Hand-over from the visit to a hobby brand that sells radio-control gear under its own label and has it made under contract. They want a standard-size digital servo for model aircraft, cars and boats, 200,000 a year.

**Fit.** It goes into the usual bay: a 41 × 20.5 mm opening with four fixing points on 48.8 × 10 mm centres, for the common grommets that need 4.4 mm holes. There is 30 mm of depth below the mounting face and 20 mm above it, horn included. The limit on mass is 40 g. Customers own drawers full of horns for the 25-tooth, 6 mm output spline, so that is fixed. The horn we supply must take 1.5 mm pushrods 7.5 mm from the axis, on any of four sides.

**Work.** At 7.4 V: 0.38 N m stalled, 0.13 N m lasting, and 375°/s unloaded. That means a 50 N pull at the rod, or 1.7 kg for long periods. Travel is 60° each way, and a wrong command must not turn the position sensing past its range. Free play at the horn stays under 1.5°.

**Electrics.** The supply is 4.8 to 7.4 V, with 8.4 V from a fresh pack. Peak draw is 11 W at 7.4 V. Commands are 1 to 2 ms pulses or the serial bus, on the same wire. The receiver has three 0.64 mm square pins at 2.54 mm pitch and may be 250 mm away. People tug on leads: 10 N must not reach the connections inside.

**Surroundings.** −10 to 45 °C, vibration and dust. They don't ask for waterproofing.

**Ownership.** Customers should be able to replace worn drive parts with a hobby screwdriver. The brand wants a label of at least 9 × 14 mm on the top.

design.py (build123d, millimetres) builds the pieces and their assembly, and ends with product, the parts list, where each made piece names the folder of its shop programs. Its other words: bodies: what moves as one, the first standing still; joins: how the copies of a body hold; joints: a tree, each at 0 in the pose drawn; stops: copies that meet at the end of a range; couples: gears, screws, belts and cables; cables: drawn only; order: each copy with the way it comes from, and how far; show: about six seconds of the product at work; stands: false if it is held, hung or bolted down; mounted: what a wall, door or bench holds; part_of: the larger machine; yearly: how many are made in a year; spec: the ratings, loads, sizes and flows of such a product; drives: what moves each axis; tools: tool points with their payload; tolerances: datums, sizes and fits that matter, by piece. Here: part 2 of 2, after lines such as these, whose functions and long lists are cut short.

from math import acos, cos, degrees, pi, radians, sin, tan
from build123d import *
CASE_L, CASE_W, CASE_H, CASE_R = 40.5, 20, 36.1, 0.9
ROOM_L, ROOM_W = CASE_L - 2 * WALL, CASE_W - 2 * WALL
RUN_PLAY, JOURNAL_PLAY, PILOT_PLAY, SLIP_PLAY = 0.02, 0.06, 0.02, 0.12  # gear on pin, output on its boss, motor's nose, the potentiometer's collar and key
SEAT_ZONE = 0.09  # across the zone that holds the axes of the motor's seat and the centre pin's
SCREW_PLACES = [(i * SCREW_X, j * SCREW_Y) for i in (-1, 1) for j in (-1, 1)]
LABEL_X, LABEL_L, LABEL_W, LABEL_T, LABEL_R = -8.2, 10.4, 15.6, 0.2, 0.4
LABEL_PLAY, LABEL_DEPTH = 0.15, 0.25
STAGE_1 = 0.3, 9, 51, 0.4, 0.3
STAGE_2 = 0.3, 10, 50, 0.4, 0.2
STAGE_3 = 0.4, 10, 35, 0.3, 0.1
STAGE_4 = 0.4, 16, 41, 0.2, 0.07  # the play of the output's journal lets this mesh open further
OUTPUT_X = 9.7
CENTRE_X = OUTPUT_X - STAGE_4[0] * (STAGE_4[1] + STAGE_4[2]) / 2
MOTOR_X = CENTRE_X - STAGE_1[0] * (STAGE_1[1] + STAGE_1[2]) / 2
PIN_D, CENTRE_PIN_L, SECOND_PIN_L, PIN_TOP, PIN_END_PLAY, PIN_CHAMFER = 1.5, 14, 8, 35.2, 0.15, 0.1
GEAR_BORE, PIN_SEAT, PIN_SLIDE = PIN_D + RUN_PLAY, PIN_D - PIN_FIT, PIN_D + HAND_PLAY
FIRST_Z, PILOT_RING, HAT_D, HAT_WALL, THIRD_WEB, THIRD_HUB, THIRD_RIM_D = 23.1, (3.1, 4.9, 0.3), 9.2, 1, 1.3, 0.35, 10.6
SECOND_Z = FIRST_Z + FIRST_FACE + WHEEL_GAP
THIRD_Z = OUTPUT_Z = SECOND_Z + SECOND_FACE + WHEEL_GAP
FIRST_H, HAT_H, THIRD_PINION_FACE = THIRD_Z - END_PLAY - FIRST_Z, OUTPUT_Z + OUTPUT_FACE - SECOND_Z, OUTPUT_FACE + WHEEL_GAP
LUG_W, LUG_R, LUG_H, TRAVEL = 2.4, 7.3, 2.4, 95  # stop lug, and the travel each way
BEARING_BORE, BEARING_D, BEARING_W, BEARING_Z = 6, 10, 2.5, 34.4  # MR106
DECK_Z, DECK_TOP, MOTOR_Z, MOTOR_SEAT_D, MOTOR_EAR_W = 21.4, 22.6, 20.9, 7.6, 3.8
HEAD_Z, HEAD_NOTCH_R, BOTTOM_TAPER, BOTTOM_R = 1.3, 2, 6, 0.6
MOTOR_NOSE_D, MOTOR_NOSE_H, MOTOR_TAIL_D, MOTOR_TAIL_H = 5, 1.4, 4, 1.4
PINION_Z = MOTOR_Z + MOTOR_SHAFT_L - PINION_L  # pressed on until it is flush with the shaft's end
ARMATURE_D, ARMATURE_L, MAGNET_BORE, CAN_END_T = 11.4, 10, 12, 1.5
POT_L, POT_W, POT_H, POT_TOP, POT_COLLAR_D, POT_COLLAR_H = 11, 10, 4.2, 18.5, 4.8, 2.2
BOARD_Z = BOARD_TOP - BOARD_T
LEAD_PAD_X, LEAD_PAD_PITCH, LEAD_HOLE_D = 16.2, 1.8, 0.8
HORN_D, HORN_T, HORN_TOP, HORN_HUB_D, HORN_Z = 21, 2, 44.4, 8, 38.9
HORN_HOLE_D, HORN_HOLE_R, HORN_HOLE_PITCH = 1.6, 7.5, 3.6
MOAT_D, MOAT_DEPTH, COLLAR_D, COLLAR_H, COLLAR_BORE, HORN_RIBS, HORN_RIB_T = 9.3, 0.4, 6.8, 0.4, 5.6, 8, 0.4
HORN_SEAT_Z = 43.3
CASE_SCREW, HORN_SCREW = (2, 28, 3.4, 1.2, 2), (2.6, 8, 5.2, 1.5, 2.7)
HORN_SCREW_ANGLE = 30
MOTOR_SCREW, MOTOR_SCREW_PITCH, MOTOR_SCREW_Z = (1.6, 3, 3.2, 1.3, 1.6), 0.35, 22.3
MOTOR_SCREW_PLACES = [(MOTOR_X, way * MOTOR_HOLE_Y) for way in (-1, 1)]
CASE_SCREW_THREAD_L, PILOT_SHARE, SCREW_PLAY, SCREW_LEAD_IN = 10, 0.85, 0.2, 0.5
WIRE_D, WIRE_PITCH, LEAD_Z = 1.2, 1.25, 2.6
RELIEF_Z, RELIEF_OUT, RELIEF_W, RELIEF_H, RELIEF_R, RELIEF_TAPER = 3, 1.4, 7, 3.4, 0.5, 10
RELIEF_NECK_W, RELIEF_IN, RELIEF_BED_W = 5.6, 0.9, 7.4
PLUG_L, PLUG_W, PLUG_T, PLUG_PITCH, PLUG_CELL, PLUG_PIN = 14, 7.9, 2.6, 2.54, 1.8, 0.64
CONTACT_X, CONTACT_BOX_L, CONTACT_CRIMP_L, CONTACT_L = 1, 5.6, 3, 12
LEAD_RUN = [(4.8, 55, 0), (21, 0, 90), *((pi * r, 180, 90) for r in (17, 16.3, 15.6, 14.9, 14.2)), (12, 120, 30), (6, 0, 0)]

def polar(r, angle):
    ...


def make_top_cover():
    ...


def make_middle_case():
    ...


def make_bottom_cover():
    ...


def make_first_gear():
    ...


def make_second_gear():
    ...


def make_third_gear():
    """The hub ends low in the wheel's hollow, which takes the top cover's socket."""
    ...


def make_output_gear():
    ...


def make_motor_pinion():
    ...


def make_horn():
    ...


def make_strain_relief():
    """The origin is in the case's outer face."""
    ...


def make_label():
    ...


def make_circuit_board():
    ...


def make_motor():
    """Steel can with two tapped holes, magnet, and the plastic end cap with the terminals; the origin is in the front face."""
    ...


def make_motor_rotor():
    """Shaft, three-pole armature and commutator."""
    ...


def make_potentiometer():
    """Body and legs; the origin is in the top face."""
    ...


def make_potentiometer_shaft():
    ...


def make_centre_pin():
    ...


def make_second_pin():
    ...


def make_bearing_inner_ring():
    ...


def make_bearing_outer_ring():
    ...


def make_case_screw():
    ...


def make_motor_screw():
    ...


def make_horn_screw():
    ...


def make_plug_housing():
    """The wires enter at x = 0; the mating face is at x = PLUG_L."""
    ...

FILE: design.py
def make_socket_contact():
    ahead, size = (Align.MIN, Align.CENTER, Align.CENTER), PLUG_CELL - 0.04
    with BuildPart() as contact:
        with BuildSketch(Plane.YZ):
            Circle(size / 2)
            Circle(WIRE_D / 2, mode=Mode.SUBTRACT)
        extrude(amount=CONTACT_CRIMP_L)
        with Locations((CONTACT_CRIMP_L, 0, -size / 4)):
            Box(CONTACT_L - CONTACT_BOX_L - CONTACT_CRIMP_L, WIRE_D, size / 2, align=ahead)
        with Locations((CONTACT_L - CONTACT_BOX_L, 0)):
            Box(CONTACT_BOX_L, size, size, align=ahead)
        with Locations((CONTACT_L - CONTACT_BOX_L + 0.5, 0)):
            Box(CONTACT_BOX_L, PLUG_PIN, PLUG_PIN, align=ahead, mode=Mode.SUBTRACT)
    return contact.part


def lead_stations():
    """Place, heading and twist along the lead, from the strain relief to the plug."""
    x, y, heading, twist = CASE_L / 2 + RELIEF_OUT, 0, 0, 0
    stations = [(x, y, heading, twist)]
    for length, turn, last_twist in LEAD_RUN:
        count = max(1, round(turn / 45))
        step, bend, wind = length / count, radians(turn) / count, (radians(last_twist) - twist) / count
        for _ in range(count):
            dx, dy = polar(step * sin(bend / 2) / (bend / 2) if bend else step, heading + bend / 2)
            x, y, heading, twist = x + dx, y + dy, heading + bend, twist + wind
            stations.append((x, y, heading, twist))
    return stations


def plug_place():
    x, y, heading, _ = lead_stations()[-1]
    return Location((x, y, PLUG_T / 2), (0, 0, degrees(heading)))


def wire(k):
    """The way of wire k (-1 ground, 0 supply, 1 signal) from its pad to its contact."""
    points = [((LEAD_PAD_X, k * LEAD_PAD_PITCH, LEAD_Z), 0), ((ROOM_L / 2 - RELIEF_IN, k * WIRE_PITCH, LEAD_Z), 0)]
    stations = lead_stations()
    for n, (x, y, heading, twist) in enumerate(stations[:-1]):
        dx, dy = polar(k * WIRE_PITCH * cos(twist), heading + pi / 2)
        points.append(((x + dx, y + dy, (LEAD_Z if n < 2 else WIRE_PITCH + WIRE_D / 2) - k * WIRE_PITCH * sin(twist)), heading))
    for along in (0, CONTACT_X + CONTACT_CRIMP_L - 0.5):
        points.append((tuple((plug_place() * Pos(along, k * PLUG_PITCH)).position), stations[-1][2]))
    return [["case", list(at), [cos(heading), sin(heading), 0]] for at, heading in points]


if __name__ == "__main__":
    case_screw, motor_screw, contact = make_case_screw(), make_motor_screw(), make_socket_contact()
    assembly = Compound(children=[
        Location((0, 0, 0)) * make_middle_case(),  # Middle case-1
        Location((0, 0, 0)) * make_top_cover(),  # Top cover-1
        Location((0, 0, 0)) * make_bottom_cover(),  # Bottom cover-1
        *[Location((x, y, HEAD_Z), (180, 0, 0)) * case_screw for x, y in SCREW_PLACES],  # Case screw
        Location((LABEL_X, 0, CASE_H - LABEL_DEPTH)) * make_label(),  # Label-1
        Location((0, 0, BOARD_Z)) * make_circuit_board(),  # Circuit board-1
        Location((MOTOR_X, 0, MOTOR_Z)) * make_motor(),  # Motor-1
        Location((MOTOR_X, 0, MOTOR_Z)) * make_motor_rotor(),  # Motor rotor-1
        Location((MOTOR_X, 0, PINION_Z)) * make_motor_pinion(),  # Motor pinion-1
        *[Location((x, y, MOTOR_SCREW_Z)) * motor_screw for x, y in MOTOR_SCREW_PLACES],  # Motor screw
        Location((OUTPUT_X, 0, POT_TOP)) * make_potentiometer(),  # Potentiometer-1
        Location((OUTPUT_X, 0, POT_TOP)) * make_potentiometer_shaft(),  # Potentiometer shaft-1
        Location((CENTRE_X, 0, PIN_TOP - CENTRE_PIN_L)) * make_centre_pin(),  # Centre pin-1
        Location((MOTOR_X, 0, PIN_TOP - SECOND_PIN_L)) * make_second_pin(),  # Second pin-1
        Location((CENTRE_X, 0, FIRST_Z)) * make_first_gear(),  # First gear-1
        Location((MOTOR_X, 0, SECOND_Z)) * make_second_gear(),  # Second gear-1
        Location((CENTRE_X, 0, THIRD_Z)) * make_third_gear(),  # Third gear-1
        Location((OUTPUT_X, 0, OUTPUT_Z)) * make_output_gear(),  # Output gear-1
        Location((OUTPUT_X, 0, BEARING_Z)) * make_bearing_inner_ring(),  # Bearing inner ring-1
        Location((OUTPUT_X, 0, BEARING_Z)) * make_bearing_outer_ring(),  # Bearing outer ring-1
        Location((OUTPUT_X, 0, HORN_Z)) * make_horn(),  # Horn-1
        Location((OUTPUT_X, 0, HORN_SEAT_Z), (0, 0, HORN_SCREW_ANGLE)) * make_horn_screw(),  # Horn screw-1
        Location((CASE_L / 2, 0, RELIEF_Z)) * make_strain_relief(),  # Strain relief-1
        plug_place() * make_plug_housing(),  # Plug housing-1
        *[plug_place() * Pos(CONTACT_X, k * PLUG_PITCH) * contact for k in (-1, 0, 1)],  # Socket contact
    ])

UP, DOWN = [0, 0, 1], [0, 0, -1]
MOTOR = "brushed three-pole DC motor 16 x 16.5, 7.4 V, 17000 rpm, stalled 0.75 A and 2.6 mN m"
POTENTIOMETER = "rotary potentiometer 5k linear, 11 mm square, 220 degrees, flatted shaft"
BEARING = "ball bearing MR106 6x10x2.5"
PIN_BAND = "length +0/-0.2"  # the pins stand between the floors of two blind sockets, so none may be over length
PLUG = "servo plug, J type, 3-way 2.54 mm, 8.4 V DC 3 A, crimped to the lead"
CASE_SCREWS = [f"Case screw-{n}" for n in (1, 2, 3, 4)]
CONTACTS = [f"Socket contact-{n}" for n in (1, 2, 3)]

product = {
    "name": "Standard digital RC servo",
    "yearly": 200000,
    "part_of": "radio-controlled model",
    "stands": False,  # at work it is screwed into a bay by its tabs
    "mounted": ["Top cover-1"],
    "pieces": {
        "Middle case": {"folder": "middle_case", "material": "PBT-GF30", "finish": "#2a2b2d plastic"},
        "Top cover": {"folder": "top_cover", "material": "PBT-GF30", "finish": "#2a2b2d plastic"},
        "Bottom cover": {"folder": "bottom_cover", "material": "PBT-GF30", "finish": "#2a2b2d plastic"},
        "Label": {"folder": "label", "material": "PET", "finish": "#111112 plastic"},
        "Circuit board": {"folder": "circuit_board", "material": "FR4", "finish": "green plastic"},
        "Motor pinion": {"folder": "motor_pinion", "material": "brass C360", "finish": "brass"},
        "First gear": {"folder": "first_gear", "material": "PA6-GF30", "finish": "white plastic"},
        "Second gear": {"folder": "second_gear", "material": "PBT-GF30", "finish": "white plastic"},
        "Third gear": {"folder": "third_gear", "material": "PA6-GF30", "finish": "white plastic"},
        "Output gear": {"folder": "output_gear", "material": "PA6-GF30", "finish": "white plastic"},
        "Horn": {"folder": "horn", "material": "PA6", "finish": "#2a2b2d plastic"},
        "Strain relief": {"folder": "strain_relief", "material": "rubber NBR", "finish": "black rubber"},
        "Motor": {"bought": MOTOR, "material": "steel", "finish": "zinc steel", "grams": 9.7,
                  "threads": [{"male": False, "d": MOTOR_SCREW[0], "pitch": MOTOR_SCREW_PITCH, "from": [0, y, 0], "to": [0, y, -CAN_END_T]} for _, y in MOTOR_SCREW_PLACES]},
        "Motor rotor": {"bought": MOTOR, "material": "steel", "finish": "steel", "grams": 5.2},
        "Motor screw": {"bought": "ISO7045 M1.6x3"},
        "Potentiometer": {"bought": POTENTIOMETER, "material": "PBT-GF30", "finish": "black plastic", "grams": 0.9},
        "Potentiometer shaft": {"bought": POTENTIOMETER, "material": "PBT-GF30", "finish": "black plastic", "grams": 0.3},
        "Centre pin": {"bought": f"hardened and ground dowel pin 1.5 x 14, {PIN_BAND}", "material": "bearing steel 100Cr6", "finish": "steel", "grams": 0.19},
        "Second pin": {"bought": f"hardened and ground dowel pin 1.5 x 8, {PIN_BAND}", "material": "bearing steel 100Cr6", "finish": "steel", "grams": 0.11},
        "Bearing inner ring": {"bought": BEARING, "material": "bearing steel 100Cr6", "finish": "steel", "grams": 0.2},
        "Bearing outer ring": {"bought": BEARING, "material": "bearing steel 100Cr6", "finish": "steel", "grams": 0.4},
        "Case screw": {"bought": "cross-recessed pan-head tapping screw for plastics 2 x 28", "material": "steel", "finish": "nickel", "grams": 0.65,
                       "threads": [{"male": True, "d": CASE_SCREW[0], "pitch": -0.6, "from": [0, 0, CASE_SCREW_THREAD_L - CASE_SCREW[1]], "to": [0, 0, -CASE_SCREW[1]]}]},
        "Horn screw": {"bought": "cross-recessed binding-head tapping screw for plastics 2.6 x 8", "material": "steel", "finish": "blackened steel", "grams": 0.4,
                       "threads": [{"male": True, "d": HORN_SCREW[0], "pitch": -0.9, "from": [0, 0, 0], "to": [0, 0, -HORN_SCREW[1]]}]},
        "Plug housing": {"bought": PLUG, "material": "PA6", "finish": "black plastic", "grams": 0.25},
        "Socket contact": {"bought": PLUG, "material": "phosphor bronze", "finish": "tin", "grams": 0.07},
    },
    "bodies": {
        "case": ["Middle case-1"],
        "output": ["Output gear-1", "Horn-1", "Horn screw-1", "Bearing inner ring-1", "Potentiometer shaft-1"],
        "third gear": ["Third gear-1"],
        "second gear": ["Second gear-1"],
        "first gear": ["First gear-1"],
        "rotor": ["Motor rotor-1", "Motor pinion-1"],
    },
    "joins": [
        ["Motor pinion-1", "Motor rotor-1", "press"],
        ["Potentiometer-1", "Middle case-1", "snap"],
        ["Horn-1", "Output gear-1", "press"],  # a push by hand on the spline
        # Each up to a shoulder or floor; pins and bearing are trapped when the case is screwed shut.
        ["Bearing outer ring-1", "Top cover-1", "press"],
        ["Centre pin-1", "Top cover-1", "press"],  # its lower end slides in the middle case
        *(["Second pin-1", seat, "press"] for seat in ("Middle case-1", "Top cover-1")),
        ["Motor-1", "Circuit board-1", "solder"],
        ["Potentiometer-1", "Circuit board-1", "solder"],
        ["Label-1", "Top cover-1", "glue"],  # self-adhesive film
    ],
    # The output's range lies between its hard stops; the usual command uses 60 degrees each way, and the potentiometer can read 110 each way.
    "joints": [
        {"name": "output", "type": "hinge", "on": "case", "moves": "output", "at": [OUTPUT_X, 0, BEARING_Z], "axis": UP, "range": [-TRAVEL, TRAVEL]},
        {"name": "third gear", "type": "hinge", "on": "case", "moves": "third gear", "at": [CENTRE_X, 0, THIRD_Z], "axis": UP},
        {"name": "second gear", "type": "hinge", "on": "case", "moves": "second gear", "at": [MOTOR_X, 0, SECOND_Z + HAT_H], "axis": UP},
        {"name": "first gear", "type": "hinge", "on": "case", "moves": "first gear", "at": [CENTRE_X, 0, FIRST_Z], "axis": UP},
        {"name": "rotor", "type": "hinge", "on": "case", "moves": "rotor", "at": [MOTOR_X, 0, MOTOR_Z], "axis": UP},
    ],
    "stops": [{"joint": "output", "at": way * TRAVEL, "between": ["Output gear-1", "Top cover-1"]} for way in (-1, 1)],
    "couples": [
        {"follows": "third gear", "drive": "output", "ratio": -STAGE_4[2] / STAGE_4[1], "between": ["Third gear-1", "Output gear-1"]},
        {"follows": "second gear", "drive": "third gear", "ratio": -STAGE_3[2] / STAGE_3[1], "between": ["Second gear-1", "Third gear-1"]},
        {"follows": "first gear", "drive": "second gear", "ratio": -STAGE_2[2] / STAGE_2[1], "between": ["First gear-1", "Second gear-1"]},
        {"follows": "rotor", "drive": "first gear", "ratio": -STAGE_1[2] / STAGE_1[1], "between": ["Motor pinion-1", "First gear-1"]},
    ],
    # 2.6 mN m x 254 x 60%, less the loss in lead and bridge, gives the stall torque; a third of it may last. The speed is without load.
    "drives": [{"joint": "output", "by": ["Motor-1", "Motor rotor-1"], "rated": 0.13, "peak": 0.38, "speed": 375, "brake": False}],
    "tools": [{"on": "Horn-1", "at": [OUTPUT_X, -HORN_HOLE_R, HORN_TOP], "payload_kg": 1.7}],
    # Rails: V+ is 4.8 to 7.4 V (8.4 at most), 0.75 A stalled and 1.5 A as the motor reverses, from the receiver by the red and black wires to J1;
    #   3.3 V, 10 mA, comes from the regulator U2 and feeds the controller U1 and the potentiometer.
    # Motor: bridge of four power FETs, Q1 and Q2 gated by Q5 and Q6 through R5 and R6, Q3 and Q4 by U1; its terminals are soldered into the board at M1.
    # Potentiometer: its legs are soldered in at RV1, the wiper goes to U1's converter.
    # Command: pulses or serial bus by the white wire, through R4 to U1. No brake, fan or stop button: the drive stops with the supply.
    "cables": [{"d": WIRE_D, "finish": f"{colour} plastic", "through": wire(k)} for k, colour in ((-1, "black"), (0, "#d8232a"), (1, "white"))],
    "order": [
        {"put": ["Middle case-1"]},
        {"group": "drive unit", "steps": [  # soldered in a jig that sets the heights, and tested before it goes in
            {"put": ["Motor-1", "Motor rotor-1"]},
            {"put": ["Motor pinion-1"], "from": UP, "travel": 6},
            {"put": ["Circuit board-1"], "from": DOWN, "travel": 6},
            {"put": ["Potentiometer-1", "Potentiometer shaft-1"], "from": UP, "travel": 24},
        ]},
        {"put": ["@drive unit"], "from": DOWN, "travel": 34},  # the potentiometer's shaft leads, and is drawn up until the hooks snap
        {"put": ["Motor screw-1", "Motor screw-2"], "from": UP, "travel": 12},
        {"put": ["Strain relief-1"], "from": DOWN, "travel": 6},  # threaded on before the lead is soldered to the board
        {"put": ["Bottom cover-1"], "from": DOWN, "travel": 6},
        {"put": ["First gear-1"], "path": [[0, 0, 2.1], [0, -5, 0], [0, 0, 10]]},  # down beside the tower, under its roof, and onto the boss
        {"put": ["Centre pin-1", "Second pin-1"], "from": UP, "travel": 16},
        {"put": ["Second gear-1"], "from": UP, "travel": 12},
        {"put": ["Output gear-1"], "from": UP, "travel": 12},
        {"put": ["Third gear-1"], "from": UP, "travel": 18},
        {"put": ["Bearing inner ring-1", "Bearing outer ring-1"], "from": UP, "travel": 10},
        {"put": ["Top cover-1"], "from": UP, "travel": 20},
        {"put": CASE_SCREWS, "from": DOWN, "travel": 30},
        {"put": ["Label-1"], "from": UP, "travel": 12},
        {"put": ["Horn-1"], "from": UP, "travel": 6},
        {"put": ["Horn screw-1"], "from": UP, "travel": 11},
        {"put": ["Plug housing-1", *CONTACTS], "from": UP, "travel": 10},  # comes crimped to the lead
    ],
    "show": [
        {"move": {"output": 60}, "seconds": 0.8},
        {"move": {"output": -60}, "seconds": 1.2},
        {"move": {"output": 90}, "seconds": 1.4},
        {"move": {"output": -90}, "seconds": 1.6},
        {"move": {"output": 0}, "seconds": 1},
    ],
    "tolerances": {
        "Middle case": {"features": [{"at": [x, 0, DECK_Z], "d": d, "position": SEAT_ZONE} for x, d in ((MOTOR_X, MOTOR_NOSE_D + PILOT_PLAY), (CENTRE_X, PIN_SLIDE))]},
    },
    "spec": {
        "grams": 36, "size": [None, None, HORN_TOP + COLLAR_H], "volts": 7.4, "watts": 11,  # the peak, as the motor reverses
        "loads": [{"joint": "output", "newton_metres": 0.38}, {"on": "Horn-1", "newtons": 50, "way": [1, 0, 0], "at": [OUTPUT_X, -HORN_HOLE_R, HORN_TOP]}],
    },
}
